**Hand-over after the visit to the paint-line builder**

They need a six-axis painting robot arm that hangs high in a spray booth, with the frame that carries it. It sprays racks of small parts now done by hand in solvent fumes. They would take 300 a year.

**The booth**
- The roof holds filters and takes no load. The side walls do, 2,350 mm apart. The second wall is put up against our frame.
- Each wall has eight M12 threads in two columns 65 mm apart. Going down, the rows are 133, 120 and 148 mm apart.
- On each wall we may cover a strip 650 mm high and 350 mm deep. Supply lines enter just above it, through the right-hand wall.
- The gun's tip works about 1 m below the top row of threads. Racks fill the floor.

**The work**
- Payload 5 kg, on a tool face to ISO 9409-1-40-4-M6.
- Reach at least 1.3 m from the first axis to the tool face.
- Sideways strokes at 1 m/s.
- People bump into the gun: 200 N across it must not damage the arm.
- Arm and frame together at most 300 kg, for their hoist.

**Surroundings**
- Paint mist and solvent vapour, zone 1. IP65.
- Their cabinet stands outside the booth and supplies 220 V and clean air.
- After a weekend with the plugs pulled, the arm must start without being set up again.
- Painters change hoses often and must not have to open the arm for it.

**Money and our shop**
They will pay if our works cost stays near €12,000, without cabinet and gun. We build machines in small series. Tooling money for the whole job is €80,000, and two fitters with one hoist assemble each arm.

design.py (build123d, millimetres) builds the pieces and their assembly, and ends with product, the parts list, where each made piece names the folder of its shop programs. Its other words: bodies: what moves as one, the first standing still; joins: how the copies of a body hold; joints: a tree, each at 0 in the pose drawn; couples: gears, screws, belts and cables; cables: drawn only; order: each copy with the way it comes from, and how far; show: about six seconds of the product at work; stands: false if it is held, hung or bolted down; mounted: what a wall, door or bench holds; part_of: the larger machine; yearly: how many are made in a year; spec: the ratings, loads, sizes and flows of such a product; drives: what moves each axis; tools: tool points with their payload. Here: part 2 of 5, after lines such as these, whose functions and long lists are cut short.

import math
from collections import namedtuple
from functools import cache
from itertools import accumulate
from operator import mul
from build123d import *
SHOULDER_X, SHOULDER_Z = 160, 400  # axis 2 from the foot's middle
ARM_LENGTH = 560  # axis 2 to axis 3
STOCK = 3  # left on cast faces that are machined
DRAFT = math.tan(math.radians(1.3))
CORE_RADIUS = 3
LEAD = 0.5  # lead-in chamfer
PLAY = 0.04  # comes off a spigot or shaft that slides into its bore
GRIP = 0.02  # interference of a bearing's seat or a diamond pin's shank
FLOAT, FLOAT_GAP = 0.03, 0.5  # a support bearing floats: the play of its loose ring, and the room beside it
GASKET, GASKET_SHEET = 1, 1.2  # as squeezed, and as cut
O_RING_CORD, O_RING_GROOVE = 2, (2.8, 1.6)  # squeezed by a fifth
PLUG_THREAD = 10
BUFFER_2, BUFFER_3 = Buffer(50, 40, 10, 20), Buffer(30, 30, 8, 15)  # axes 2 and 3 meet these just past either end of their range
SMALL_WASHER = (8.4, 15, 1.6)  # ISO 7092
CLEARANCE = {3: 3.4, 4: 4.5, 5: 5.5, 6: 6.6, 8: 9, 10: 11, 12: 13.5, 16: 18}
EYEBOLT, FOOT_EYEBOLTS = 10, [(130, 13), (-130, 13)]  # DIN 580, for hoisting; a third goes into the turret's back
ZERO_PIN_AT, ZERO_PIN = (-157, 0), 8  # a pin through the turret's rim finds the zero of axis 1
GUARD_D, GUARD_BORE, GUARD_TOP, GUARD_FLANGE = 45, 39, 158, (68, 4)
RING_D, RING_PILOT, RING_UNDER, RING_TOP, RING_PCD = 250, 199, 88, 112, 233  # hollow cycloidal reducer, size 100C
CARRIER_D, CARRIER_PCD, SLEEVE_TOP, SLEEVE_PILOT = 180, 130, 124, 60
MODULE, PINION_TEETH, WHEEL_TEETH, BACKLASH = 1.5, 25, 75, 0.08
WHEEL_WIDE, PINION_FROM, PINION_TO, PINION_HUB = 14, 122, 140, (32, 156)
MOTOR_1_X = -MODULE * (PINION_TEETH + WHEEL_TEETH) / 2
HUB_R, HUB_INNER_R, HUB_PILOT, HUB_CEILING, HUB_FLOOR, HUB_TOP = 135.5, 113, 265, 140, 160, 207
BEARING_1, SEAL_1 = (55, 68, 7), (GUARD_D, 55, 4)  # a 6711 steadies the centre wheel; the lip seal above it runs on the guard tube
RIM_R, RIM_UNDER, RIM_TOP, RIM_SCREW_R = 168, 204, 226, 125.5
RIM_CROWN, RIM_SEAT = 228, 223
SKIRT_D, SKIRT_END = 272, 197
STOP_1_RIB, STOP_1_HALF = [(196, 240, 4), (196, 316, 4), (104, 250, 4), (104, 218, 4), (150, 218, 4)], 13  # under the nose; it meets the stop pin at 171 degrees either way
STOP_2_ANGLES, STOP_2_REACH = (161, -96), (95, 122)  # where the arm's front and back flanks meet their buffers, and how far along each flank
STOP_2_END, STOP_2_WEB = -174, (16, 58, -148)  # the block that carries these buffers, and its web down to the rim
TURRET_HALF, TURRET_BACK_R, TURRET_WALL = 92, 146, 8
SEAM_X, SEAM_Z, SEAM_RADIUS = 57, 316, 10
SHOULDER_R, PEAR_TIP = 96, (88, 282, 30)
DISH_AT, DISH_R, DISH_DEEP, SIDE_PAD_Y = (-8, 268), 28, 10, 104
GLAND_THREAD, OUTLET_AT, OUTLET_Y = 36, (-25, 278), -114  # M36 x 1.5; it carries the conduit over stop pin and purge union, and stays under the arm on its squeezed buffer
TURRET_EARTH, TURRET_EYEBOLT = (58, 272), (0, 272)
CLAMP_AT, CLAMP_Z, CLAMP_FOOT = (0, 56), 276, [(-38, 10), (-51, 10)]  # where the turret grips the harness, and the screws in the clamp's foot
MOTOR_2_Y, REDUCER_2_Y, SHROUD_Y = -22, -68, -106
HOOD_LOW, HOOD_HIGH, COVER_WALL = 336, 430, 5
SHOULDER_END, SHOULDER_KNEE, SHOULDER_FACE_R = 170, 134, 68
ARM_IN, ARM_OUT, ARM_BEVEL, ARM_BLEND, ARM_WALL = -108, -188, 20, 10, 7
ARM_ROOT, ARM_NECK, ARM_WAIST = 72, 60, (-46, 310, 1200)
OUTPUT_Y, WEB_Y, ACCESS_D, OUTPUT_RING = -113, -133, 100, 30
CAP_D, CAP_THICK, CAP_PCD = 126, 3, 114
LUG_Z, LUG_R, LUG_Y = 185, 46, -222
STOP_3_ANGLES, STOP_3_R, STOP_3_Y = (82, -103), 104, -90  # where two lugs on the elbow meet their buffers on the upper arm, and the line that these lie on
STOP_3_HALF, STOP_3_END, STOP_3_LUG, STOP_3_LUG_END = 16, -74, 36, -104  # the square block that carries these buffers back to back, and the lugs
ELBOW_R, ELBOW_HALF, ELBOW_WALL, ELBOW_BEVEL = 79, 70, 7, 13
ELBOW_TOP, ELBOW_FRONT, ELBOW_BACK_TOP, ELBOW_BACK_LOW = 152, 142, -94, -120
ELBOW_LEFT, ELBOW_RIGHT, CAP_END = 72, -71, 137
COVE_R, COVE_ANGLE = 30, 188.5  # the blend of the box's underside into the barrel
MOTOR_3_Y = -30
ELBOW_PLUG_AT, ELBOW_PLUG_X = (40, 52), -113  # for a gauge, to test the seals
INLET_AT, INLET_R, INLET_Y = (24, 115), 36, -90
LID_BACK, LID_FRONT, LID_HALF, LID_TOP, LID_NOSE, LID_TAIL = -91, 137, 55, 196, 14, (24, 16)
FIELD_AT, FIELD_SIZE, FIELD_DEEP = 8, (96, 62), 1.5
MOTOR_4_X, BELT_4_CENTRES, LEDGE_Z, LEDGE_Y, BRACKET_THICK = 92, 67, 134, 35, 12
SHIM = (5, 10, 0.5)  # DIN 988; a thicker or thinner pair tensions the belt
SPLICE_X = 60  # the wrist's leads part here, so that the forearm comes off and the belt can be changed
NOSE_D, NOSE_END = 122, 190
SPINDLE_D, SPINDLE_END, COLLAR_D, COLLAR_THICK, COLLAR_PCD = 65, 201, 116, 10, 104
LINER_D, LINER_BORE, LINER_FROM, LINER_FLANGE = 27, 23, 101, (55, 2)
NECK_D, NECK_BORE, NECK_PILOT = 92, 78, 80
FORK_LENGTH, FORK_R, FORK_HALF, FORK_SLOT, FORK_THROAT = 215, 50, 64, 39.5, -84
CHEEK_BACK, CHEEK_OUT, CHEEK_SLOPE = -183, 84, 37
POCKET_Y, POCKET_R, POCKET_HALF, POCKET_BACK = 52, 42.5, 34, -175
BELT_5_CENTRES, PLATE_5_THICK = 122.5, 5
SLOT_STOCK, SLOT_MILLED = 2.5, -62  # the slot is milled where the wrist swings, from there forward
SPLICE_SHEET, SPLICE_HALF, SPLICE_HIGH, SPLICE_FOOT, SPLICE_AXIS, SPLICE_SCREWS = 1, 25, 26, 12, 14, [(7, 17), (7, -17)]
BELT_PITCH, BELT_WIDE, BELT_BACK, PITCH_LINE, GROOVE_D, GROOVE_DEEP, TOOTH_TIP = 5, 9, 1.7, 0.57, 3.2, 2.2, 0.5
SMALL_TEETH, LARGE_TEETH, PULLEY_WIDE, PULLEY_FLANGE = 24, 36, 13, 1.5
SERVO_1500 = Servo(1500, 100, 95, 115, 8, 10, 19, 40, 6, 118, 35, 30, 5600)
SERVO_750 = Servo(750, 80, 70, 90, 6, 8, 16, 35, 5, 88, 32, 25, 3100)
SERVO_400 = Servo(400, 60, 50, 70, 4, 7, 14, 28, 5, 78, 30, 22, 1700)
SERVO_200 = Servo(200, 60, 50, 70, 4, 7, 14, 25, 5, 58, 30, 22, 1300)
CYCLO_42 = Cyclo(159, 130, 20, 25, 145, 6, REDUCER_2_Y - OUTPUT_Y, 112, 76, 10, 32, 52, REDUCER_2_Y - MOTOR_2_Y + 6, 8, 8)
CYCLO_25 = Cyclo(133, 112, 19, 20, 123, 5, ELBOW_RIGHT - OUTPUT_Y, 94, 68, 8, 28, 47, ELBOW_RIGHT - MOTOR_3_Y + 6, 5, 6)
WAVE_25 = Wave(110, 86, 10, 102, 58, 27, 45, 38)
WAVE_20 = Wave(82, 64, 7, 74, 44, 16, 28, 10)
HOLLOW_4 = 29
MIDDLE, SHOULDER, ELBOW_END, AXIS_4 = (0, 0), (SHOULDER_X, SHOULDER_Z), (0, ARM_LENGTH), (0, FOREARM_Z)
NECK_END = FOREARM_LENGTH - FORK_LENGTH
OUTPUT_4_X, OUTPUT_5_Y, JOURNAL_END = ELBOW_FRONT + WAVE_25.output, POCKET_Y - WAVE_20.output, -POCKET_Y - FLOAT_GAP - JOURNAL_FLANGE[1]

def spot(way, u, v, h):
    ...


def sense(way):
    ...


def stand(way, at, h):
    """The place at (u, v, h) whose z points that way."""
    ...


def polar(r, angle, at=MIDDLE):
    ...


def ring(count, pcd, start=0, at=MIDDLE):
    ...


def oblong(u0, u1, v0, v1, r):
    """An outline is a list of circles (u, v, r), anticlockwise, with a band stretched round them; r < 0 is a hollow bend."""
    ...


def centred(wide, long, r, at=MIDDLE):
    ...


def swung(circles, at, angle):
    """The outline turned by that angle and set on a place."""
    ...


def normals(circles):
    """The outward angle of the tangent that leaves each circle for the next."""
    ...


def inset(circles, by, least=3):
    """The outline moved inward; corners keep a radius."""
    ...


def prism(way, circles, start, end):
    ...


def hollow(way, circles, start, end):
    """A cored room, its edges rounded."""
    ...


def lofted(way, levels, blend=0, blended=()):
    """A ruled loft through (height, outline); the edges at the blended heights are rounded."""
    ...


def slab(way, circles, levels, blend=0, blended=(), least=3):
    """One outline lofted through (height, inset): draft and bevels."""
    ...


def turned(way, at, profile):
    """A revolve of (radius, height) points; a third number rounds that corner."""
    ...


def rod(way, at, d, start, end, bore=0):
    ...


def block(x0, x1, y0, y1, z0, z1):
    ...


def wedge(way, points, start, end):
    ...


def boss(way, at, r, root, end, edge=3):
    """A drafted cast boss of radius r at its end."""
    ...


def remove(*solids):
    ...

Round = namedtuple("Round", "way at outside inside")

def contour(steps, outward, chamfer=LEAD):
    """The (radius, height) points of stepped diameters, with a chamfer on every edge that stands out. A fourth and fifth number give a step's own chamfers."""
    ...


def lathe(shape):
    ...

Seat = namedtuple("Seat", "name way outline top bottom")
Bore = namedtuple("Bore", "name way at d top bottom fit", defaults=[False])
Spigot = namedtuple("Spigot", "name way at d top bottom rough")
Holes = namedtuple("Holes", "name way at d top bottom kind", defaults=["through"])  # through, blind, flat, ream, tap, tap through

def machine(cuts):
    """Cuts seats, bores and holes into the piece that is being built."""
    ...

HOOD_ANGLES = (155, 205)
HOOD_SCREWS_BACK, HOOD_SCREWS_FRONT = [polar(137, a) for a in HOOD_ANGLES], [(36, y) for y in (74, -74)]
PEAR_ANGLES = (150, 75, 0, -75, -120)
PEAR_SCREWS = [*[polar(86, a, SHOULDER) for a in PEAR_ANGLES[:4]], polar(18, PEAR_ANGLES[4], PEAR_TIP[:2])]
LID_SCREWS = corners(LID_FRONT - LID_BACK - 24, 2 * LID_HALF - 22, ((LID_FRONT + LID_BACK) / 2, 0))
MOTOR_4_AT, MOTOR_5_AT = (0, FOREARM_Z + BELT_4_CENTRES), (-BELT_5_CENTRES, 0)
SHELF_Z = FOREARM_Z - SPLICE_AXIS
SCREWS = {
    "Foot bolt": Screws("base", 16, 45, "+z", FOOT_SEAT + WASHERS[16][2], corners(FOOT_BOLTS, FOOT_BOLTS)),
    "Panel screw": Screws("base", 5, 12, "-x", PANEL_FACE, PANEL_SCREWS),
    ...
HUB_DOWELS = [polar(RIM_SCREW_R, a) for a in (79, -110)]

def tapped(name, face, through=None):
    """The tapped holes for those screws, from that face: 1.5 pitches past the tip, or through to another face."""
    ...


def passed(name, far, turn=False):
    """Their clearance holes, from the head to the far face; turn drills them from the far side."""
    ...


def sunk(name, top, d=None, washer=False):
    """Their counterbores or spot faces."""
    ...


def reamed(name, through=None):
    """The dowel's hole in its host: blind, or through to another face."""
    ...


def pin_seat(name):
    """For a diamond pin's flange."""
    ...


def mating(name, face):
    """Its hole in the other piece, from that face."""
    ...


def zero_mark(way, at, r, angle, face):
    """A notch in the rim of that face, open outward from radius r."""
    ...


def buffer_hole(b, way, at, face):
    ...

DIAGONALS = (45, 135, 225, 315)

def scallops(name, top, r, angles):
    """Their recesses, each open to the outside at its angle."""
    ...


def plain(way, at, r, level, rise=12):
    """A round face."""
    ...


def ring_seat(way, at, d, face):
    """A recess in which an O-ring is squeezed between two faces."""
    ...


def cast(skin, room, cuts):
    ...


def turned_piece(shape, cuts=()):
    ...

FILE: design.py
# ======== Axis 1 gearing

def teeth(count, start, end):
    """An involute spur gear, 20 degrees, with a tooth on +X."""
    pitch_r = MODULE * count / 2
    base_r, tip_r, root_r = pitch_r * math.cos(math.radians(20)), pitch_r + MODULE, pitch_r - 1.25 * MODULE
    involute = lambda r: math.tan(math.acos(min(base_r / r, 1))) - math.acos(min(base_r / r, 1))
    half = lambda r: math.degrees((math.pi * MODULE / 2 - BACKLASH) / (2 * pitch_r) + involute(pitch_r) - involute(r))
    form_r = root_r + 0.35 * MODULE
    flank = [(r, half(r)) for r in (form_r + (tip_r - form_r) * k / 4 for k in range(5))]
    foot = min(half(form_r) + math.degrees(0.25 * MODULE / root_r), 170 / count)
    edges = []
    for k in range(count):
        at = lambda r, a: Vector(*polar(r, 360 * k / count + a), start)
        edges += [Edge.make_line(at(root_r, -foot), at(form_r, -half(form_r))), Edge.make_spline([at(r, -a) for r, a in flank]),
                  Edge.make_three_point_arc(at(tip_r, -half(tip_r)), at(tip_r, 0), at(tip_r, half(tip_r))),
                  Edge.make_spline([at(r, a) for r, a in flank[::-1]]), Edge.make_line(at(form_r, half(form_r)), at(root_r, foot)),
                  Edge.make_three_point_arc(at(root_r, foot), at(root_r, 180 / count), at(root_r, 360 / count - foot))]
    return Solid.extrude(Face(Wire(edges)), Vector(0, 0, end - start))


def keyway(servo, start, end):
    """DIN 6885 keyway on +X."""
    return block(0, keyway_top(servo), -servo.key / 2, servo.key / 2, start, end)


def keyway_top(servo):
    return servo.shaft / 2 + {6: 2.8, 5: 2.3, 3: 1.4}[servo.key]


WHEEL_TOP, WHEEL_END, WHEEL_STEP = SLEEVE_TOP + WHEEL_WIDE, HUB_CEILING + BEARING_1[2], SLEEVE_TOP + 6
WHEEL = Round("z", MIDDLE, [(MODULE * (WHEEL_TEETH + 2), SLEEVE_TOP, WHEEL_TOP), (BEARING_1[0] + 4, WHEEL_TOP, HUB_CEILING), (BEARING_1[0] + GRIP, HUB_CEILING, WHEEL_END)],
              [(SLEEVE_PILOT, SLEEVE_TOP, WHEEL_STEP), (GUARD_D + 3, WHEEL_STEP, WHEEL_END)])
WHEEL_CUTS = [sunk("Wheel screw", WHEEL_TOP), passed("Wheel screw", SLEEVE_TOP)]


def make_centre_wheel():
    with BuildPart() as wheel:
        add(lathe(Round("z", MIDDLE, [(BEARING_1[0] + 4, SLEEVE_TOP, HUB_CEILING), WHEEL.outside[-1]], None)))  # collar for the bearing
        add(teeth(WHEEL_TEETH, SLEEVE_TOP, WHEEL_TOP))
        remove(turned("z", MIDDLE, [(0, SLEEVE_TOP), *contour(WHEEL.inside, -1), (0, WHEEL_END)]))
        machine(WHEEL_CUTS)
    return wheel.part


PINION = Round("z", MIDDLE, [(MODULE * (PINION_TEETH + 2), PINION_FROM, PINION_TO, 0, 0), (PINION_HUB[0], PINION_TO, PINION_HUB[1])], [(SERVO_1500.shaft, PINION_FROM, PINION_HUB[1])])
PINION_SET_Z = (PINION_TO + PINION_HUB[1]) / 2
PINION_CUTS = [Holes("set screw", "+y", [(0, PINION_SET_Z)], 5, PINION_HUB[0] / 2, 7, "tap through")]


def make_pinion():
    with BuildPart() as pinion:
        add(lathe(Round("z", MIDDLE, [(PINION_HUB[0], PINION_FROM, PINION_HUB[1], 0, LEAD)], None)))
        add(teeth(PINION_TEETH, PINION_FROM, PINION_TO))
        remove(turned("z", MIDDLE, [(0, PINION_FROM), *contour(PINION.inside, -1), (0, PINION_HUB[1])]), keyway(SERVO_1500, PINION_FROM, PINION_HUB[1]))
        machine(PINION_CUTS)
    return pinion.part


HUB_LUGS = Holes("clamping lug", "+z", ring(4, HUB_PILOT - 13, 45), CLEARANCE[6], HUB_FLOOR + 10, HUB_FLOOR - 10)


@cache
def hub_skin():
    low, high, chamber = RING_TOP - STOCK, HUB_TOP + STOCK, RING_PILOT / 2 - STOCK
    with BuildPart() as skin:
        add(turned("z", MIDDLE, [(0, HUB_CEILING - 2), (chamber - 1, HUB_CEILING - 2, 3), (chamber, low), (HUB_R - DRAFT * (HUB_FLOOR - low), low), (HUB_R, HUB_FLOOR),
                                 (HUB_R - DRAFT * (high - HUB_FLOOR), high), (0, high)]))
        for at, angle in zip(HUB_LUGS.at, DIAGONALS):  # pockets above and below each lug
            pocket = [(*at, 7), (*polar(14, angle, at), 11)]
            remove(*[slab("z", pocket, levels) for levels in ([(low - 1, -1.2), (HUB_LUGS.bottom, 0)], [(HUB_LUGS.top, 0), (high + 1, -1.2)])])
    return skin.part


@cache
def hub_room():
    floor = HUB_FLOOR + STOCK
    with BuildPart() as room:
        add(turned("z", MIDDLE, [(0, floor), (HUB_INNER_R, floor, 4), (HUB_INNER_R + 1, HUB_TOP + 9), (0, HUB_TOP + 9)]))
        add(prism("x", oblong(-66, 66, floor + 0.5, HUB_TOP + 20, 4), -HUB_R - 5, -60))  # lets the motor's corners out
    return room.part


MOTOR_1_AT, HUB_PLUG_AT = (MOTOR_1_X, 0), (8, -66)  # the grease inlet lies under the hood
SEAL_1_Z = WHEEL_END + FLOAT_GAP
MOTOR_1_TAPS = tapped("Motor 1 screw", HUB_FLOOR)
MOTOR_1_RING_Z = HUB_FLOOR - 3 - O_RING_GROOVE[1]  # an O-ring lies under the motor's pilot
HUB_CUTS = [
    plain("-z", MIDDLE, HUB_R + 8, RING_TOP, STOCK),
    Bore("reducer pilot", "-z", MIDDLE, RING_PILOT, RING_TOP, HUB_CEILING, True),
    Spigot("outside", "-z", MIDDLE, HUB_PILOT - 0.4, RING_TOP, HUB_FLOOR + 1, 2 * HUB_R + 4),  # runs clear of the barrel's cored bore
    Bore("bearing", "-z", MIDDLE, BEARING_1[1] + FLOAT, HUB_CEILING, SEAL_1_Z, True),
    Bore("seal", "-z", MIDDLE, SEAL_1[1], SEAL_1_Z, SEAL_1_Z + SEAL_1[2], True),
    Bore("guard tube", "-z", MIDDLE, GUARD_D + 3, SEAL_1_Z + SEAL_1[2], HUB_FLOOR + 4),
    tapped("Ring screw", RING_TOP), reamed("Ring dowel"), pin_seat("Ring dowel"),
    plain("+z", MIDDLE, HUB_R + 8, HUB_TOP, STOCK),
    Spigot("turret pilot", "+z", MIDDLE, HUB_PILOT - 0.4, HUB_TOP, HUB_FLOOR, 2 * HUB_R + 4),  # only guides; the dowels locate
    Seat("motor seat", "+z", oblong(-HUB_R - 12, MOTOR_1_X + 55, -56, 56, 11), HUB_FLOOR + STOCK + 0.5, HUB_FLOOR),
    Holes("grease plug", "+z", [HUB_PLUG_AT], 20, HUB_FLOOR + STOCK, HUB_FLOOR, "flat"), Holes("grease plug", "+z", [HUB_PLUG_AT], PLUG_THREAD, HUB_FLOOR, HUB_CEILING, "tap through"),
    Bore("motor pilot", "+z", MOTOR_1_AT, SERVO_1500.pilot, HUB_FLOOR, MOTOR_1_RING_Z, True),
    Bore("pinion", "+z", MOTOR_1_AT, 44, MOTOR_1_RING_Z, HUB_CEILING - 1),
    MOTOR_1_TAPS._replace(at=MOTOR_1_TAPS.at[1:3]), MOTOR_1_TAPS._replace(at=MOTOR_1_TAPS.at[::3], bottom=HUB_CEILING, kind="tap through"),
    tapped("Turret screw", HUB_TOP), Holes("dowel", "+z", HUB_DOWELS, 8, HUB_TOP, HUB_TOP - 11, "ream"), pin_seat("Hub diamond pin"),
]


def make_turret_hub():
    return cast(hub_skin(), hub_room(), [HUB_LUGS, *HUB_CUTS])


# ======== Turret

def d_shape(front, corner=14):
    """The turret's plan: a round back between two flat sides."""
    back = -math.sqrt((TURRET_BACK_R - corner) ** 2 - (TURRET_HALF - corner) ** 2)
    y = TURRET_HALF - corner
    return [(front - corner, y, corner), (back, y, corner), (0, 0, TURRET_BACK_R), (back, -y, corner), (front - corner, -y, corner)]


PEAR = [(*SHOULDER, SHOULDER_R - 1), (SEAM_X + 3 + 40, SHOULDER_Z + 6, 40), PEAR_TIP[:2] + (PEAR_TIP[0] - SEAM_X - 3,)]
PEAR_FACE = [(SHOULDER_X - 8, SHOULDER_Z, SHOULDER_FACE_R), (SEAM_X + 15 + 36, SHOULDER_Z + 10, 36), (PEAR_TIP[0], PEAR_TIP[1] + 20, 15)]
PEAR_WINDOW = [(*SHOULDER, 76), (PEAR_TIP[0] + 14, PEAR_TIP[1] + 24, 16)]
HOOD_WINDOW = [(SEAM_X - 28 - 12, 66, 12), (-84, 66, 12), (-117, 30, 12), (-117, -30, 12), (-84, -66, 12), (SEAM_X - 28 - 12, -66, 12)]
TURRET_NOSE = [(*SHOULDER, SHOULDER_R + 1), (SEAM_X - STOCK + 10, HOOD_HIGH - 4, 14), (SEAM_X - STOCK + 10, RIM_TOP, 14), (104, RIM_TOP, 14)]
OUTLET_PAD_R = 30
ARM_MID = (ARM_IN + ARM_OUT) / 2
ARM_OUTLINE = [(0, 0, ARM_ROOT), (0, ARM_LENGTH, ARM_NECK), (ARM_WAIST[0] - ARM_WAIST[2], ARM_WAIST[1], -ARM_WAIST[2])]
ARM_FLANKS = [(math.degrees(normal), side * reach) for normal, side, reach in zip(normals(ARM_OUTLINE)[::2], (1, -1), STOP_2_REACH)]


def off_flank(normal, along, gap, hub=MIDDLE):
    """A place that far along one of the arm's flanks, and that gap outside it."""
    return polar(along, normal + 90, polar(ARM_ROOT + gap, normal, hub))


# Each flank strikes its buffer face on, so the stud only locates it. An overrun at full speed, 160 J, squeezes it by 14 mm at 23 kN
FRONT_SEAT, BACK_SEAT = STOP_2_SEATS = [(off_flank(normal - angle, along, BUFFER_2.high, SHOULDER), normal - angle + 180) for (normal, along), angle in zip(ARM_FLANKS, STOP_2_ANGLES)]
STOP_2_PLACES = [Plane(spot("y", *at, ARM_MID), (0, 1, 0), spot("y", *polar(1, angle), 0)).location for at, angle in STOP_2_SEATS]
STOP_2_BLOCK = swung([(-2, -20, 6), (-2, 21, 6)], *FRONT_SEAT) + swung([(-2, 21, 6), (-35, 21, 6)], *BACK_SEAT)
STOP_2_HOLE = buffer_hole(BUFFER_2, "+z", MIDDLE, 0)
EYEBOLT_SEAT, EYEBOLT_END = 2.5 - TURRET_BACK_R, 16 - TURRET_BACK_R


@cache
def turret_skin():
    half, wide, under = TURRET_HALF + STOCK, RIM_R + 2, RIM_UNDER - 2
    fall, skirt = DRAFT * wide, SKIRT_END - 2 * STOCK
    with BuildPart() as skin:
        add(rod("z", MIDDLE, 2 * RIM_R, under - 5, RIM_CROWN + 5))
        add(wedge("x", [(0, under - fall), (wide, under), (wide, RIM_CROWN - fall), (0, RIM_CROWN), (-wide, RIM_CROWN - fall), (-wide, under)], -wide, wide), mode=Mode.INTERSECT)
        fillet([edge for edge in skin.edges().filter_by(GeomType.ELLIPSE) if edge.center().Z > RIM_SEAT], 9)
        add(prism("z", d_shape(SEAM_X + 20), RIM_TOP - 10, SEAM_Z + 9) & wedge("x", [(-100, 200), (100, 200), (100, SEAM_Z + STOCK - 1), (0, SEAM_Z + STOCK + 2), (-100, SEAM_Z + STOCK - 1)], -200, 200))
        fillet(skin.edges(Select.NEW), 8)
        add(rod("z", MIDDLE, SKIRT_D + 2 * STOCK, skirt - 1, RIM_UNDER) & wedge("x", [(0, skirt), (wide, skirt + fall), (wide, RIM_TOP), (-wide, RIM_TOP), (-wide, skirt + fall)], -wide, wide))  # carries the V-ring
        add(slab("y", TURRET_NOSE, [(-TURRET_HALF + 1, 2.2), (0, 0), (half, 2.2)]))
        add(turned("y", SHOULDER, [(0, -40), (SHOULDER_R - 0.5, -40), (SHOULDER_R - 2, SHROUD_Y - STOCK), (0, SHROUD_Y - STOCK)]))  # shroud of the reducer
        x, z = DISH_AT
        pad = [(x + 24, z + 2, 36), (x - 38, z + 38, 6), (x - 38, RIM_TOP, 6), (x + 54, RIM_TOP, 6)]
        add(slab("y", pad, [(70, 0), (SIDE_PAD_Y, 1.2)], 3, [SIDE_PAD_Y]))
        ball = (DISH_R ** 2 + DISH_DEEP ** 2) / (2 * DISH_DEEP)
        with Locations(stand("+y", DISH_AT, SIDE_PAD_Y - DISH_DEEP + ball)):
            Sphere(ball, arc_size2=-20, align=None, mode=Mode.SUBTRACT)  # spare cable outlet, left blind
        add(boss("y", OUTLET_AT, OUTLET_PAD_R, -80, OUTLET_Y - STOCK, 0))  # for the cable outlet
        add(slab("y", STOP_2_BLOCK, [(STOP_2_END - STOCK, 2), (-80, 0)]))
        add(slab("y", oblong(*STOP_2_WEB[:2], RIM_UNDER + 6, OUTLET_AT[1], 4), [(STOP_2_WEB[2], 1.5), (-80, 0)]))
        add(slab("y", STOP_1_RIB, [(-STOP_1_HALF, 0.4), (0, 0), (STOP_1_HALF, 0.4)]))
    return skin.part


@cache
def turret_room():
    inside = TURRET_HALF - TURRET_WALL
    nose = [(*SHOULDER, SHOULDER_R - TURRET_WALL), (SEAM_X + 20, HOOD_HIGH - 14, 10), (SEAM_X + 20, RIM_TOP + 12, 10), (98, RIM_TOP + 12, 10)]
    with BuildPart() as room:
        plan = inset(d_shape(SEAM_X + 36), TURRET_WALL)
        add([hollow("z", plan, RIM_UNDER + 10, SEAM_Z - 17), prism("z", plan, RIM_UNDER - 20, RIM_TOP) & rod("z", MIDDLE, HUB_PILOT - STOCK, RIM_UNDER - 20, RIM_TOP)])
        remove(prism("x", oblong(-14, 14, TURRET_EYEBOLT[1] - 14, SEAM_Z, 8), -TURRET_BACK_R, EYEBOLT_END))
        remove(prism("z", oblong(-58, -26, CLAMP_AT[1] + 1, TURRET_HALF + 4, 4), CLAMP_Z - 14, CLAMP_Z))  # ledge for the harness clamp
        add(prism("z", HOOD_WINDOW, SEAM_Z - 30, SEAM_Z + 12))
        add(hollow("y", nose, MOTOR_2_Y + STOCK, inside - 9))  # motor 2
        add(prism("y", PEAR_WINDOW, inside - 10, TURRET_HALF + 9))
        add(hollow("y", [(SEAM_X + 24, SEAM_Z - 24, 14), (SEAM_X + 10, RIM_TOP + 20, 10), (96, RIM_TOP + 20, 10), (140, SEAM_Z - 30, 10)], 20 - TURRET_HALF, 0))
        c = CYCLO_42
        add(turned("y", SHOULDER, [(0, REDUCER_2_Y + c.back - 1), (c.pilot / 2 - STOCK, REDUCER_2_Y + c.back - 1), (c.pilot / 2 - STOCK, REDUCER_2_Y - STOCK), (c.d / 2, REDUCER_2_Y - STOCK), (c.d / 2, SHROUD_Y - 9), (0, SHROUD_Y - 9)]))
    return room.part


def grease_inlet(at, servo, angle):
    """Beside the motor, under its cover; the outlet is in the middle of the arm's hub."""
    return polar(servo.square / 2 + 8.5, angle, at)


INLET_2, INLET_3 = grease_inlet(SHOULDER, SERVO_1500, 0), grease_inlet(MIDDLE, SERVO_750, -90)


def cycloid_seat(c, at, seat, motor, servo, inlet):
    """Pilot, seal bore, grease inlet and motor pilot for a cycloidal reducer with its motor behind the bulkhead."""
    floor = seat + c.back + 2
    return [Bore("reducer pilot", "-y", at, c.pilot, seat, floor, True), Bore("input seal", "-y", at, c.seal, floor, floor + 8, True),
            Bore("input hub", "-y", at, c.hub + 6, floor + 8, motor + STOCK + 1), Holes("grease inlet", "-y", [inlet], PLUG_THREAD, floor, motor + STOCK + 1, "tap through"),
            plain("+y", at, servo.square * 0.7, motor, STOCK), Bore("motor pilot", "+y", at, servo.pilot, motor, motor - 4, True)]


HOOD_NOTCH = oblong(-TURRET_BACK_R - 30, SEAM_X, SEAM_Z, HOOD_HIGH + 30, SEAM_RADIUS + 0.5)
RIM_SEATS = sunk("Turret screw", RIM_TOP + 9, SMALL_WASHER[1] + 1, washer=True)
UNDER_BLOCK = RIM_SEATS.at[3]  # this screw is sunk through the buffers' block
TURRET_CUTS = [
    plain("-z", MIDDLE, RIM_R + 8, SKIRT_END, 2 * STOCK),
    Spigot("V-ring seat", "-z", MIDDLE, SKIRT_D, SKIRT_END, RIM_UNDER, 2 * RIM_R + 4),
    Bore("hub pilot", "-z", MIDDLE, HUB_PILOT, SKIRT_END, HUB_TOP, True),
    Holes("Turret screw", "-z", SCREWS["Turret screw"].at, CLEARANCE[8], HUB_TOP, RIM_TOP + 5),
    Holes("dowel", "-z", HUB_DOWELS, 8, HUB_TOP, HUB_TOP + 11, "ream"),
    Holes("zero pin", "-z", [ZERO_PIN_AT], ZERO_PIN, RIM_UNDER, RIM_CROWN + 4, "ream"),
    Seat("cover seat", "+y", inset(PEAR, -8)[:2] + [(PEAR_TIP[0] - 16, RIM_TOP + 26, 14), (136, RIM_TOP + 26, 14)], TURRET_HALF + STOCK, TURRET_HALF),
    Seat("hood seat", "+y", HOOD_NOTCH, TURRET_HALF + STOCK, -1),
    tapped("Shoulder cover screw", TURRET_HALF),
    plain("-y", SHOULDER, SHOULDER_R + 4, SHROUD_Y, STOCK),
    Bore("reducer seat", "-y", SHOULDER, CYCLO_42.d + 5, SHROUD_Y, REDUCER_2_Y),
    *cycloid_seat(CYCLO_42, SHOULDER, REDUCER_2_Y, MOTOR_2_Y, SERVO_1500, INLET_2), zero_mark("-y", SHOULDER, SHOULDER_R - 5, 0, SHROUD_Y),
    Seat("hood seat", "-y", HOOD_NOTCH, -TURRET_HALF - 1, 0),
    reamed("Case 2 dowel"), pin_seat("Case 2 dowel"), tapped("Motor 2 screw", MOTOR_2_Y),
    plain("-y", OUTLET_AT, OUTLET_PAD_R + 2, OUTLET_Y, STOCK), Seat("block", "-y", inset(STOP_2_BLOCK, -6), STOP_2_END - STOCK, STOP_2_END),
    *[Seat("buffer seat", "-y", swung(oblong(0, 24, -BUFFER_2.d / 2 - 11, BUFFER_2.d / 2 + 11, 11), *seat), STOP_2_END, ARM_MID + BUFFER_2.d / 2 + 1) for seat in STOP_2_SEATS],
    Holes("conduit gland", "-y", [OUTLET_AT], GLAND_THREAD, OUTLET_Y, -83, "tap through"),
    tapped("Turret earth screw", STOP_2_END),
    plain("-x", TURRET_EYEBOLT, 15, EYEBOLT_SEAT, STOCK), Holes("eyebolt", "-x", [TURRET_EYEBOLT], EYEBOLT, EYEBOLT_SEAT, EYEBOLT_END, "tap through"),
    RIM_SEATS._replace(at=[at for at in RIM_SEATS.at if at != UNDER_BLOCK]), RIM_SEATS._replace(at=[UNDER_BLOCK], top=SEAM_Z - 16), tapped("Hood screw", SEAM_Z), tapped("Long hood screw", SEAM_Z),
]
TURRET_DRILLINGS = [tapped("Case 2 screw", REDUCER_2_Y), tapped("Harness screw", CLAMP_Z, CLAMP_Z - 14)]


def make_turret():
    with BuildPart() as turret:
        add(cast(turret_skin(), turret_room(), TURRET_CUTS + TURRET_DRILLINGS))
        with Locations(*STOP_2_PLACES):
            machine([STOP_2_HOLE])
    return turret.part


HOOD_OUTLINE = d_shape(SEAM_X - 1)
HOOD_FOOT = SEAM_Z + GASKET


def under_slope(drop):
    return wedge("y", [(-160, SEAM_Z - 20), (80, SEAM_Z - 20), *[(x, HOOD_LOW - drop + (HOOD_HIGH - HOOD_LOW) * (x + TURRET_BACK_R) / (SEAM_X + TURRET_BACK_R)) for x in (80, -160)]], -120, 120)


@cache
def hood_skin():
    with BuildPart() as skin:
        add(slab("z", HOOD_OUTLINE, [(HOOD_FOOT - STOCK, 0), (HOOD_HIGH + 10, DRAFT * (HOOD_HIGH + 10 - SEAM_Z))]))
        add(under_slope(0), mode=Mode.INTERSECT)
        fillet(skin.faces().sort_by(lambda f: f.normal_at().Z)[-1].edges(), 9)
    return skin.part


@cache
def hood_room():
    with BuildPart() as room:
        add(slab("z", inset(HOOD_OUTLINE, COVER_WALL + 1), [(HOOD_FOOT - 5, 0), (HOOD_HIGH + 10, 1.5 * DRAFT * (HOOD_HIGH + 10 - SEAM_Z))]))
        add(under_slope(COVER_WALL + 0.5), mode=Mode.INTERSECT)
        fillet(room.faces().sort_by(lambda f: f.normal_at().Z)[-1].edges(), 4)
        remove(block(SEAM_X - 20, SEAM_X, -100, 100, HOOD_FOOT - 9, HOOD_FOOT + 9))  # bears on the gasket in front
        posts = [oblong(x - 11, x + 25, *sorted((y - side * 11, y + side * 25)), 9) for (x, y), side in zip(HOOD_SCREWS_FRONT, (1, -1))]
        remove(*[slab("z", post, [(HOOD_FOOT - 9, 0), (HOOD_HIGH, -3)]) for post in posts], *[boss("z", at, 11, HOOD_LOW + 30, HOOD_FOOT - 9, 0) for at in HOOD_SCREWS_BACK])
    return room.part


HOOD_CUTS = [
    Seat("seat", "-z", inset(HOOD_OUTLINE, -6), HOOD_FOOT - STOCK, HOOD_FOOT),
    passed("Hood screw", HOOD_FOOT, True), passed("Long hood screw", HOOD_FOOT, True),
    *scallops("Hood screw", HOOD_LOW + 20, 7, HOOD_ANGLES), sunk("Long hood screw", HOOD_HIGH, 14),
]
HOOD_HEEL = 6.5  # the bevel that clears the seat's inside corner


def make_turret_hood():
    with BuildPart() as hood:
        add(cast(hood_skin(), hood_room(), HOOD_CUTS))
        remove(wedge("y", [(SEAM_X - HOOD_HEEL, HOOD_FOOT), (SEAM_X, HOOD_FOOT), (SEAM_X, HOOD_FOOT + HOOD_HEEL)], -100, 100))
    return hood.part


PEAR_FOOT = TURRET_HALF + GASKET


def pear_body(wall):
    foot, knee, end = PEAR_FOOT - STOCK - bool(wall), SHOULDER_KNEE - wall / 3, SHOULDER_END - wall
    return lofted("y", [(foot, inset(PEAR, wall * 1.2)), (knee, inset(PEAR, wall * 1.2 + 3)), (end, inset(PEAR_FACE, wall * 0.6))], 4 if wall else 7, [knee, end])


@cache
def shoulder_cover_skin():
    return pear_body(0)

@cache
def shoulder_cover_room():
    with BuildPart() as room:
        add(pear_body(COVER_WALL))
        remove(*[boss("y", at, 10, SHOULDER_END, PEAR_FOOT - 9, 0) for at in PEAR_SCREWS])
    return room.part


SHOULDER_COVER_CUTS = [Seat("seat", "-y", inset(PEAR, -6), PEAR_FOOT - STOCK, PEAR_FOOT), passed("Shoulder cover screw", PEAR_FOOT, True), *scallops("Shoulder cover screw", SHOULDER_END, 7, PEAR_ANGLES)]


def make_shoulder_cover():
    return cast(shoulder_cover_skin(), shoulder_cover_room(), SHOULDER_COVER_CUTS)


# ======== Upper arm

ARM_HUBS = [(MIDDLE, SHOULDER_R, CYCLO_42), (ELBOW_END, ELBOW_R + 1, CYCLO_25)]
ARM_BUFFER = (0, ARM_LENGTH - STOP_3_R)
STOP_3_PLACES = [stand(way, (STOP_3_Y, ARM_BUFFER[1]), sense(way) * STOP_3_HALF) for way in ("+x", "-x")]
STOP_3_HOLE = Holes("buffer", "+x", [(STOP_3_Y, ARM_BUFFER[1])], BUFFER_3.thread, STOP_3_HALF, -STOP_3_HALF, "tap through")


def arm_beam(wall):
    inner, outer = ARM_IN - 1 - wall, ARM_OUT + 1 + wall
    bevel = ARM_BEVEL - 0.6 * wall
    levels = [(outer, wall + bevel), (outer + bevel, wall + 0.5), (ARM_MID, wall), (inner - bevel, wall + 0.5), (inner, wall + bevel)]
    return slab("y", ARM_OUTLINE, levels, 5, [] if wall else [h for h, _ in levels if h != ARM_MID])


@cache
def arm_skin():
    with BuildPart() as skin:
        add(arm_beam(0))
        for at, r, _ in ARM_HUBS:
            add(turned("y", at, [(0, ARM_IN + STOCK), (r - 1, ARM_IN + STOCK), (r, ARM_MID), (r - 0.7, ARM_OUT + 14, 12), (r - 14, ARM_OUT - STOCK), (0, ARM_OUT - STOCK)]))
            fillet(skin.edges(Select.NEW), ARM_BLEND)
        add(turned("y", (0, LUG_Z), [(0, ARM_MID), (LUG_R, ARM_MID), (LUG_R - 1.5, LUG_Y - STOCK, 6), (0, LUG_Y - STOCK)]))  # carries the conduit
        fillet(skin.edges(Select.NEW), ARM_BLEND)
        add(slab("y", centred(2 * (STOP_3_HALF + STOCK), 2 * STOP_3_HALF, 3, ARM_BUFFER), [(ARM_IN - 5, -1), (STOP_3_END + STOCK, 0)]))  # carries the buffers of axis 3
    return skin.part


@cache
def arm_room():
    with BuildPart() as room:
        add(arm_beam(ARM_WALL) & block(-200, 200, -300, 0, SHOULDER_R - 38, ARM_LENGTH - ELBOW_R + 18))
        remove(boss("y", ARM_BUFFER, 2 * STOP_3_HALF, ARM_IN, ARM_IN - 2 * ARM_WALL))  # the wall is doubled under the buffers of axis 3
        for x, z in (off_flank(*flank, 0) for flank in ARM_FLANKS):  # the wall is doubled where it strikes the buffers of axis 2
            remove(boss("x", (ARM_MID, z), BUFFER_2.d / 2 + 6, x, x - math.copysign(2 * ARM_WALL, x)))
        for at, r, c in ARM_HUBS:
            add(turned("y", at, [(0, WEB_Y - STOCK), (c.carrier / 2, WEB_Y - STOCK), (c.carrier / 2 + 10, ARM_IN - 10, 4), (r - 9, ARM_IN - 10, 4), (r - 9, ARM_OUT + 19, 6), (r - 17, ARM_OUT + 12), (ACCESS_D / 2, ARM_OUT + 12), (ACCESS_D / 2, ARM_OUT - 9), (0, ARM_OUT - 9)]))
        add(turned("y", (0, LUG_Z), [(0, ARM_MID), (LUG_R - 16, ARM_MID), (LUG_R - 8, ARM_OUT + 8), (LUG_R - 8, LUG_Y + 11, 3), (0, LUG_Y + 11)]))
    return room.part


ARM_CUTS = [
    *[plain("+y", at, r + 6, ARM_IN, STOCK) for at, r, _ in ARM_HUBS],
    plain("+y", ARM_BUFFER, 2 * STOP_3_HALF, STOP_3_END, STOCK),
    *[Seat("buffer seat", "+y", swung(oblong(STOP_3_HALF, STOP_3_HALF + 24, -STOP_3_HALF - 12, STOP_3_HALF + 12, 11), ARM_BUFFER, angle), STOP_3_END, STOP_3_Y - STOP_3_HALF) for angle in (0, 180)],
    zero_mark("+y", MIDDLE, SHOULDER_R - 5, 0, ARM_IN), zero_mark("+y", ELBOW_END, ELBOW_R - 3, 180, ARM_IN),
    *[Bore("reducer pilot", "+y", at, c.carrier, ARM_IN, OUTPUT_Y, True) for at, _, c in ARM_HUBS],
    *[ring_seat("+y", at, OUTPUT_RING, OUTPUT_Y) for at, _, _ in ARM_HUBS],
    *[Holes(n, "+y", SCREWS[n].at, CLEARANCE[SCREWS[n].d], OUTPUT_Y, WEB_Y - STOCK) for n in ("Output 2 screw", "Output 3 screw")],
    reamed("Output 2 dowel"), pin_seat("Output 2 dowel"), reamed("Output 3 dowel"), pin_seat("Output 3 dowel"),
    *[plain("-y", at, r - 4, ARM_OUT, STOCK) for at, r, _ in ARM_HUBS],
    *[plain("-y", at, ACCESS_D / 2 - 1, WEB_Y, STOCK) for at, _, _ in ARM_HUBS],
    plain("-y", (0, LUG_Z), LUG_R, LUG_Y, STOCK),
    tapped("Hub cap screw", ARM_OUT, ARM_OUT + 12), *[tapped(name, LUG_Y, LUG_Y + 12) for name in ("Clamp screw", "Holder screw", "Arm earth screw")],
    Holes("grease outlet", "+y", [at for at, _, _ in ARM_HUBS], PLUG_THREAD, OUTPUT_Y, WEB_Y - STOCK, "tap through"),
]


def make_upper_arm():
    return cast(arm_skin(), arm_room(), [*ARM_CUTS, STOP_3_HOLE])


def make_hub_cap():
    with BuildPart() as cap:
        Cylinder(CAP_D / 2, CAP_THICK, align=(Align.CENTER, Align.CENTER, Align.MIN))
        with PolarLocations(CAP_PCD / 2, 4, 45):
            Hole(CLEARANCE[4] / 2)
    return cap.part


# ======== Elbow

ELBOW_BOX = [(ELBOW_FRONT + 5 - 16, ELBOW_TOP + 5 - 16, 16), (ELBOW_BACK_TOP + 16, ELBOW_TOP + 5 - 16, 16), (ELBOW_BACK_LOW + 16, 38, 16), (10, -22, 40), (ELBOW_FRONT + 5 - 16, 34, 16)]
LID_OUTLINE = oblong(LID_BACK, LID_FRONT, -LID_HALF, LID_HALF, 9)
LID_WINDOW = oblong(LID_BACK + 10, LID_FRONT - 11, 9 - LID_HALF, LID_HALF - 9, 22)
MOTOR_3_WINDOW = 61
# Each lug strikes its buffer face on, so the stud only locates it
STOP_3_LUGS = [(polar(side * (STOP_3_HALF + BUFFER_3.high + STOP_3_LUG / 2), angle, polar(STOP_3_R, angle - 90)), angle) for side, angle in zip((1, -1), STOP_3_ANGLES)]


@cache
def elbow_skin():
    bevel, centre = ELBOW_HALF - ELBOW_BEVEL, polar(ELBOW_R + 1 + COVE_R, COVE_ANGLE)
    cove = [(*polar(COVE_R + 15, 50, centre), 14), (*centre, -COVE_R), (*polar(COVE_R + 15, COVE_ANGLE - 180, centre), 14), (-40, 25, 14)]
    with BuildPart() as skin:
        add(slab("y", ELBOW_BOX, [(-ELBOW_HALF, ELBOW_BEVEL), (-bevel, 1.3), (0, 0), (bevel, 1.3), (ELBOW_HALF, ELBOW_BEVEL)], 4, [-ELBOW_HALF, ELBOW_HALF], 8))
        add(turned("y", MIDDLE, [(0, ELBOW_RIGHT - STOCK), (ELBOW_R - 0.5, ELBOW_RIGHT - STOCK), (ELBOW_R + 1.2, 0), (ELBOW_R - 0.5, ELBOW_LEFT + STOCK), (0, ELBOW_LEFT + STOCK)]))
        add(slab("y", cove, [(-ELBOW_HALF + 3, 11), (-bevel, 1.3), (0, 0), (bevel, 1.3), (ELBOW_HALF - 3, 11)]))
        add(boss("y", INLET_AT, INLET_R, -30, INLET_Y - STOCK))  # conduit inlet
        add([slab("y", swung(centred(STOP_3_LUG, 2 * STOP_3_HALF, 4), *lug), [(STOP_3_LUG_END, 0.5), (-50, -1.3)], 2, [STOP_3_LUG_END]) for lug in STOP_3_LUGS])
        fillet(skin.edges(Select.NEW), 4)
        pad = [(*polar(r, a), 3) for r, a in ((ELBOW_R + 3, 242), (ELBOW_R + 3, 252), (ELBOW_R - 8, 256), (ELBOW_R - 8, 238))]
        add(slab("y", pad, [(-66, 1.6), (0, 0), (8, 0.3)], least=1))  # pad for a spirit level
    return skin.part


def ledges(top):
    """Motor 4 stands on these."""
    return [block(MOTOR_4_X - 3, MOTOR_4_X + BRACKET_THICK + 3, side * LEDGE_Y, side * 80, LEDGE_Z - 20, top) for side in (1, -1)]


@cache
def elbow_room():
    c, inside = CYCLO_25, ELBOW_HALF - ELBOW_WALL
    box = [(ELBOW_FRONT - 16 - 8, LEDGE_Z - 8, 8), (ELBOW_BACK_TOP + ELBOW_WALL + 8, LEDGE_Z - 8, 8), (ELBOW_BACK_LOW + ELBOW_WALL + 10, 40, 9), (10, -22, 31), (ELBOW_FRONT - 16 - 8, 36, 8)]
    with BuildPart() as room:
        add(slab("y", box, [(-inside, 7), (7 - inside, 0), (inside - 7, 0), (inside, 7)], CORE_RADIUS, (-inside, inside), 5))
        remove(rod("y", MIDDLE, 2 * ELBOW_R - 4, -80, MOTOR_3_Y + STOCK + 1))  # bulkhead
        remove(*ledges(ELBOW_TOP), rod("x", ELBOW_PLUG_AT, 24, ELBOW_BACK_LOW, ELBOW_PLUG_X + 12))
        add(turned("y", MIDDLE, [(0, MOTOR_3_Y + STOCK), (ELBOW_R - ELBOW_WALL, MOTOR_3_Y + STOCK, 5), (ELBOW_R - ELBOW_WALL, ELBOW_LEFT - 26), (MOTOR_3_WINDOW, ELBOW_LEFT - 16), (MOTOR_3_WINDOW, ELBOW_LEFT + 9), (0, ELBOW_LEFT + 9)]))
        window = prism("z", LID_WINDOW, LEDGE_Z - 25, ELBOW_TOP + 12)
        add(window.cut(*ledges(LEDGE_Z + STOCK)))
        remove(prism("y", oblong(SPLICE_X - 4, SPLICE_X + SPLICE_FOOT + 6, SHELF_Z - 12, SHELF_Z, 2), -ELBOW_HALF, SPLICE_HALF))  # shelf for the splice plate
        add(rod("x", AXIS_4, WAVE_25.pilot - 2 * STOCK, ELBOW_FRONT - 25, ELBOW_FRONT + 12))
        add(rod("y", MIDDLE, c.pilot - 2 * STOCK, ELBOW_RIGHT - 9, ELBOW_RIGHT + c.back - 1))
    return room.part


ELBOW_CUTS = [
    Seat("lid seat", "+z", oblong(ELBOW_BACK_TOP - 12, ELBOW_FRONT + 18, -ELBOW_HALF - 6, ELBOW_HALF + 6, 12), ELBOW_TOP + 6, ELBOW_TOP),
    Seat("ledges", "+z", oblong(MOTOR_4_X - 10, MOTOR_4_X + BRACKET_THICK + 9, 9.5 - LID_HALF, LID_HALF - 9.5, 6), LEDGE_Z + STOCK, LEDGE_Z - SHIM[2]),
    tapped("Lid screw", ELBOW_TOP), tapped("Bracket screw", LEDGE_Z - SHIM[2]),
    Seat("nose seat", "+x", oblong(-ELBOW_HALF - 6, ELBOW_HALF + 6, 0, ELBOW_TOP + 12, 12), ELBOW_FRONT + 6, ELBOW_FRONT),
    Bore("reducer pilot", "+x", AXIS_4, WAVE_25.pilot, ELBOW_FRONT, ELBOW_FRONT - 17, True),
    tapped("Nose screw", ELBOW_FRONT, ELBOW_FRONT - 17),
    plain("-y", MIDDLE, ELBOW_R + 1, ELBOW_RIGHT, STOCK), plain("+y", MIDDLE, ELBOW_R + 6, ELBOW_LEFT, 2 * STOCK),
    *cycloid_seat(CYCLO_25, MIDDLE, ELBOW_RIGHT, MOTOR_3_Y, SERVO_750, INLET_3),
    tapped("Case 3 screw", ELBOW_RIGHT), reamed("Case 3 dowel"), pin_seat("Case 3 dowel"),
    plain("-y", INLET_AT, INLET_R + 4, INLET_Y, STOCK), Holes("conduit gland", "-y", [INLET_AT], GLAND_THREAD, INLET_Y, -55, "tap through"),
    tapped("Elbow cap screw", ELBOW_LEFT), tapped("Motor 3 screw", MOTOR_3_Y),
    Holes("test plug", "-x", [ELBOW_PLUG_AT], 20, ELBOW_BACK_LOW, ELBOW_PLUG_X, "flat"), Holes("test plug", "-x", [ELBOW_PLUG_AT], PLUG_THREAD, ELBOW_PLUG_X, ELBOW_PLUG_X + 12, "tap through"),
]
SHELF_TAPS = tapped("Splice screw", SHELF_Z, SHELF_Z - 12)


def make_elbow_housing():
    return cast(elbow_skin(), elbow_room(), [*ELBOW_CUTS, SHELF_TAPS])


RING_SEAT = ELBOW_RIGHT - CYCLO_25.flange
ELBOW_RING = Round("y", MIDDLE, [(2 * ELBOW_R, SHROUD_Y, ELBOW_RIGHT - 0.5, 1, 1)], [(CYCLO_25.d + 3, SHROUD_Y, RING_SEAT - 5), (CYCLO_25.pilot + 2, RING_SEAT - 5, RING_SEAT), (CYCLO_25.d, RING_SEAT, ELBOW_RIGHT - 0.5)])
ELBOW_RING_CUTS = [passed("Case 3 screw", RING_SEAT), reamed("Case 3 dowel", RING_SEAT)._replace(top=RING_SEAT - 5), zero_mark("-y", MIDDLE, ELBOW_R - 3, 180, SHROUD_Y)]


def make_elbow_ring():
    return turned_piece(ELBOW_RING, ELBOW_RING_CUTS)


CAP_FOOT = ELBOW_LEFT + GASKET


@cache
def elbow_cap_skin():
    return turned("y", MIDDLE, [(0, CAP_FOOT - STOCK), (ELBOW_R, CAP_FOOT - STOCK), (ELBOW_R - 2, CAP_END - 13, 12), (ELBOW_R - 13, CAP_END, 6), (0, CAP_END)])


@cache
def elbow_cap_room():
    r, end = ELBOW_R - COVER_WALL - 1, CAP_END - COVER_WALL
    with BuildPart() as room:
        add(turned("y", MIDDLE, [(0, CAP_FOOT - 5), (r, CAP_FOOT - 5), (r - 2.5, end - 10, 7), (r - 11, end, 4), (0, end)]))
        remove(*[boss("y", at, 9.5, CAP_END, CAP_FOOT - 9, 0) for at in SCREWS["Elbow cap screw"].at])
    return room.part


ELBOW_CAP_CUTS = [plain("-y", MIDDLE, ELBOW_R + 6, CAP_FOOT, STOCK), passed("Elbow cap screw", CAP_FOOT, True), *scallops("Elbow cap screw", CAP_END, 7.5, DIAGONALS)]


def make_elbow_cap():
    return cast(elbow_cap_skin(), elbow_cap_room(), ELBOW_CAP_CUTS)


LID_FOOT = ELBOW_TOP + GASKET


def lid_body(wall):
    foot, top = LID_FOOT - STOCK - bool(wall), LID_TOP - wall * 1.1
    plan = lambda back, front, side, r: oblong(LID_BACK + wall + back, LID_FRONT - wall - front, wall + side - LID_HALF, LID_HALF - wall - side, r)
    r = 9 - wall
    body = lofted("z", [(foot, plan(0, 0, 0, r)), (top - 7, plan(1.4, LID_NOSE - 7, 1.4, r)), (top, plan(8, LID_NOSE, 8, r))], 3, [] if wall else [top - 7, top])
    (run, drop), eave = LID_TAIL, LID_TOP - LID_TAIL[1] - 1.3 * wall
    return body - wedge("y", [(LID_BACK, eave), (LID_BACK + 2 * run, eave + 2 * drop), (LID_BACK, eave + 2 * drop)], -LID_HALF, LID_HALF)  # the broad bevel at its back


@cache
def lid_skin():
    field = oblong(FIELD_AT - FIELD_SIZE[0] / 2, FIELD_AT + FIELD_SIZE[0] / 2, -FIELD_SIZE[1] / 2, FIELD_SIZE[1] / 2, 6)
    with BuildPart() as skin:
        add(lid_body(0))
        remove(slab("z", field, [(LID_TOP - FIELD_DEEP, 2), (LID_TOP + 0.5, 0)]))  # field for the name plate
    return skin.part


@cache
def lid_room():
    with BuildPart() as room:
        add(lid_body(COVER_WALL))
        remove(*[boss("z", at, 10.5, LID_TOP, LID_FOOT - 9, 0) for at in LID_SCREWS])
    return room.part


LID_CUTS = [Seat("seat", "-z", inset(LID_OUTLINE, -6), LID_FOOT - STOCK, LID_FOOT), passed("Lid screw", LID_FOOT, True), *scallops("Lid screw", LID_TOP, 6.5, DIAGONALS)]


def make_elbow_lid():
    return cast(lid_skin(), lid_room(), LID_CUTS)


# ======== Axis 4 and 5 belt drives

BRACKET_HALF, BRACKET_WING, WING_ROOT = 31, 45, 3.5
BRACKET_SIDE = [(BRACKET_HALF - 1, MOTOR_4_AT[1] - BRACKET_HALF + 1, 1), (BRACKET_HALF + WING_ROOT, LEDGE_Z - WING_ROOT, -WING_ROOT), (BRACKET_WING - 1, LEDGE_Z + 1, 1), (BRACKET_WING - 1, LEDGE_Z + 9, 1),
                (BRACKET_HALF + WING_ROOT, LEDGE_Z + 10 + WING_ROOT, -WING_ROOT), (BRACKET_HALF - 3, MOTOR_4_AT[1] + BRACKET_HALF - 3, 3)]
BRACKET_OUTLINE = BRACKET_SIDE + [(-y, z, r) for y, z, r in BRACKET_SIDE[::-1]]
BRACKET_CUTS = [Bore("motor pilot", "-x", MOTOR_4_AT, SERVO_400.pilot, MOTOR_4_X, MOTOR_4_X + BRACKET_THICK, True),
                tapped("Motor 4 screw", MOTOR_4_X, MOTOR_4_X + BRACKET_THICK), passed("Bracket screw", LEDGE_Z)]


def make_motor_bracket():
    with BuildPart() as bracket:
        add(prism("x", BRACKET_OUTLINE, MOTOR_4_X, MOTOR_4_X + BRACKET_THICK))
        machine(BRACKET_CUTS)
    return bracket.part


def pulley_r(count):
    return count * BELT_PITCH / math.tau - PITCH_LINE


def pulley_blank(count, bore):
    return Round("z", MIDDLE, [(round(2 * pulley_r(count) + 5), 0, PULLEY_FLANGE, 0.3, 0.3), (2 * pulley_r(count), PULLEY_FLANGE, PULLEY_WIDE, 0, 0)], [(bore, 0, PULLEY_WIDE)])


def pulley_grooves(count):
    """Each runs out over the round tips of its two teeth, which leave room for the roots of the belt's teeth."""
    r = pulley_r(count)
    deepest, tip = r - GROOVE_DEEP + GROOVE_D / 2, r - TOOTH_TIP
    half = math.degrees(math.acos((deepest ** 2 + tip ** 2 - (GROOVE_D / 2 + TOOTH_TIP) ** 2) / (2 * deepest * tip)))
    side = [(*polar(tip, -half), -TOOTH_TIP), (*polar(1, -half - 90, polar(r + 1, -half)), 1)]
    groove = [(deepest, 0, GROOVE_D / 2), *side, *[(u, -v, size) for u, v, size in side[::-1]]]
    return [swung(groove, MIDDLE, 360 * k / count) for k in range(count)]


PULLEY_SET_Z = (PULLEY_FLANGE + PULLEY_WIDE) / 2


def pulley_set_hole(count, bore):
    return Holes("set screw", "+y", [(0, PULLEY_SET_Z)], 4, pulley_r(count), bore / 2 - 1.5, "tap through")


def pulley(count, bore, servo=None):
    with BuildPart() as wheel:
        add(lathe(pulley_blank(count, bore)))
        remove(*[prism("z", groove, PULLEY_FLANGE, PULLEY_WIDE) for groove in pulley_grooves(count)])
        if servo:
            remove(keyway(servo, 0, PULLEY_WIDE))
        machine([pulley_set_hole(count, bore)])
    return wheel.part


def make_motor_pulley():
    return pulley(SMALL_TEETH, SERVO_400.shaft, SERVO_400)


def make_hollow_pulley():
    return pulley(LARGE_TEETH, WAVE_25.input_d)


def make_wrist_pulley():
    return pulley(SMALL_TEETH, WAVE_20.input_d)


def make_belt(centres, driven):  # its teeth are left out
    wheels = [(0, 0, pulley_r(driven)), (centres, 0, pulley_r(SMALL_TEETH))]
    with BuildPart() as belt:
        add(prism("z", inset(wheels, -BELT_BACK), -BELT_WIDE / 2, BELT_WIDE / 2))
        remove(prism("z", wheels, -BELT_WIDE, BELT_WIDE))
    return belt.part


PLATE_5_OUTLINE = oblong(-BELT_5_CENTRES - 51, -BELT_5_CENTRES + 51, -32, 32, 6)
PLATE_5_SLOTS = [[(x - 1, z, CLEARANCE[4] / 2 + 0.25), (x + 1, z, CLEARANCE[4] / 2 + 0.25)] for x, z in SCREWS["Plate screw"].at]  # tension the belt
PLATE_5_CUTS = [Bore("motor pilot", "-y", MOTOR_5_AT, SERVO_200.pilot + 0.3, POCKET_Y, POCKET_Y + PLATE_5_THICK), tapped("Motor 5 screw", POCKET_Y, POCKET_Y + PLATE_5_THICK)]


def make_motor_plate():
    with BuildPart() as plate:
        add(prism("y", PLATE_5_OUTLINE, POCKET_Y, POCKET_Y + PLATE_5_THICK))
        remove(*[prism("y", slot, POCKET_Y, POCKET_Y + PLATE_5_THICK) for slot in PLATE_5_SLOTS])
        machine(PLATE_5_CUTS)
    return plate.part


# ======== Forearm

BEARING_4, SEAL_4 = (SPINDLE_D, 85, 10), (70, 85, 8)  # 6813, and its lip seal
BEARING_4_X, MARK_4_R = NOSE_END - 20, COLLAR_D / 2 - 2
SEAL_4_X = BEARING_4_X + BEARING_4[2] + FLOAT_GAP
NOSE = Round("x", AXIS_4, [(NOSE_D, ELBOW_FRONT + 0.5, NOSE_END, 1, 2)],
             [(WAVE_25.d, ELBOW_FRONT + 0.5, ELBOW_FRONT + WAVE_25.flange), (WAVE_25.pilot, ELBOW_FRONT + WAVE_25.flange, BEARING_4_X - 3), (BEARING_4[1] - 6, BEARING_4_X - 3, BEARING_4_X), (BEARING_4[1] - GRIP, BEARING_4_X, NOSE_END)])
NOSE_CUTS = [sunk("Nose screw", NOSE_END), passed("Nose screw", ELBOW_FRONT + WAVE_25.flange), zero_mark("+x", AXIS_4, MARK_4_R, 0, NOSE_END)]


def make_nose():
    return turned_piece(NOSE, NOSE_CUTS)


SPINDLE = Round("x", MIDDLE, [(SPINDLE_D - FLOAT, OUTPUT_4_X - 3, SEAL_4_X), (SEAL_4[0], SEAL_4_X, NOSE_END + 1), (COLLAR_D, NOSE_END + 1, SPINDLE_END), (NECK_PILOT - PLAY, SPINDLE_END, SPINDLE_END + 3)],
                [(WAVE_25.output_d, OUTPUT_4_X - 3, OUTPUT_4_X), (HOLLOW_4 + 1, OUTPUT_4_X, OUTPUT_4_X + 8), (56, OUTPUT_4_X + 8, SPINDLE_END + 3)])
SPINDLE_CUTS = [Holes("Spindle screw", "-x", SCREWS["Spindle screw"].at, CLEARANCE[5], OUTPUT_4_X, OUTPUT_4_X + 8), Holes("Collar screw", "+x", SCREWS["Collar screw"].at, 5, SPINDLE_END, NOSE_END + 1, "tap through"),
                reamed("Spindle dowel", OUTPUT_4_X + 8), reamed("Collar dowel"), pin_seat("Collar dowel"), zero_mark("-x", MIDDLE, MARK_4_R, 0, NOSE_END + 1)]


def make_forearm_spindle():
    return turned_piece(SPINDLE, SPINDLE_CUTS)


LINER_SEAT = OUTPUT_4_X + 8
LINER = Round("x", MIDDLE, [(LINER_D, LINER_FROM, OUTPUT_4_X + 1), (HOLLOW_4 + 1 - PLAY, OUTPUT_4_X + 1, LINER_SEAT), (LINER_FLANGE[0], LINER_SEAT, LINER_SEAT + LINER_FLANGE[1])],
              [(LINER_BORE, LINER_FROM, LINER_SEAT + LINER_FLANGE[1], 0.8, 1)])
LINER_CUTS = [passed("Spindle screw", LINER_SEAT)]


def make_cable_liner():  # keeps the wrist's leads off the reducer's fast hollow shaft
    return turned_piece(LINER, LINER_CUTS)


NECK = Round("x", MIDDLE, [(COLLAR_D, SPINDLE_END, SPINDLE_END + COLLAR_THICK, LEAD, 1), (NECK_D, SPINDLE_END + COLLAR_THICK, NECK_END - COLLAR_THICK), (COLLAR_D, NECK_END - COLLAR_THICK, NECK_END, 1, LEAD), (NECK_PILOT + 6 - PLAY, NECK_END, NECK_END + 3)],
             [(NECK_PILOT, SPINDLE_END, SPINDLE_END + 4), (NECK_BORE, SPINDLE_END + 4, NECK_END + 3)])
NECK_CUTS = [passed("Collar screw", SPINDLE_END, True), Holes("Fork screw", "+x", SCREWS["Fork screw"].at, CLEARANCE[5], NECK_END, NECK_END - COLLAR_THICK),
             mating("Collar dowel", SPINDLE_END), mating("Fork dowel", NECK_END)]


def make_forearm_neck():
    return turned_piece(NECK, NECK_CUTS)


POCKET = [(0, 0, POCKET_R), (-31, POCKET_HALF + 10, -10), (POCKET_BACK + 8, POCKET_HALF - 8, 8), (POCKET_BACK + 8, 8 - POCKET_HALF, 8), (-31, -POCKET_HALF - 10, -10)]
MOTOR_5_WINDOW = oblong(-BELT_5_CENTRES - 38, -BELT_5_CENTRES + 31.5, -31.5, 31.5, 5)
PLUG_WINDOW = oblong(POCKET_BACK + 2, -BELT_5_CENTRES, -31.5, 31.5, 5)  # fingers reach the sockets of motor 5 from the right cheek


@cache
def fork_skin():
    side, root = FORK_HALF + STOCK, -FORK_LENGTH - STOCK
    plan = [(FORK_R, side - 8, 8), (CHEEK_BACK + 1, side - 8, 8), (root + 26, 38, 8), (root + 26, -38, 8), (CHEEK_BACK + 1, 8 - side, 8), (FORK_R, 8 - side, 8)]
    with BuildPart() as skin:
        add(slab("z", plan, [(-FORK_R - 2, 1.3), (0, 0), (FORK_R + 2, 1.3)]))
        add(prism("y", [(0, 0, FORK_R), (root - 20, FORK_R - 10, 10), (root - 20, 10 - FORK_R, 10)], -80, 80), mode=Mode.INTERSECT)
        add(turned("x", MIDDLE, [(0, root - 1), (COLLAR_D / 2, root + 1), (COLLAR_D / 2, root + 22, 8), (FORK_R - 3, root + 52), (0, root + 52)]))
        knee = FORK_R - 17
        throat = [(-FORK_R - 3, 22), (-knee, 1), (0, 0), (knee, 1), (FORK_R + 3, 22)]
        for half, short, front in ((FORK_SLOT, 0, SLOT_MILLED), (FORK_SLOT - SLOT_STOCK - DRAFT * FORK_R / 2, 6, FORK_R + 30)):
            remove(lofted("z", [(z, oblong(FORK_THROAT - back + short, front + DRAFT * abs(z), -half - DRAFT * abs(z), half + DRAFT * abs(z), 8)) for z, back in throat]))
    return skin.part
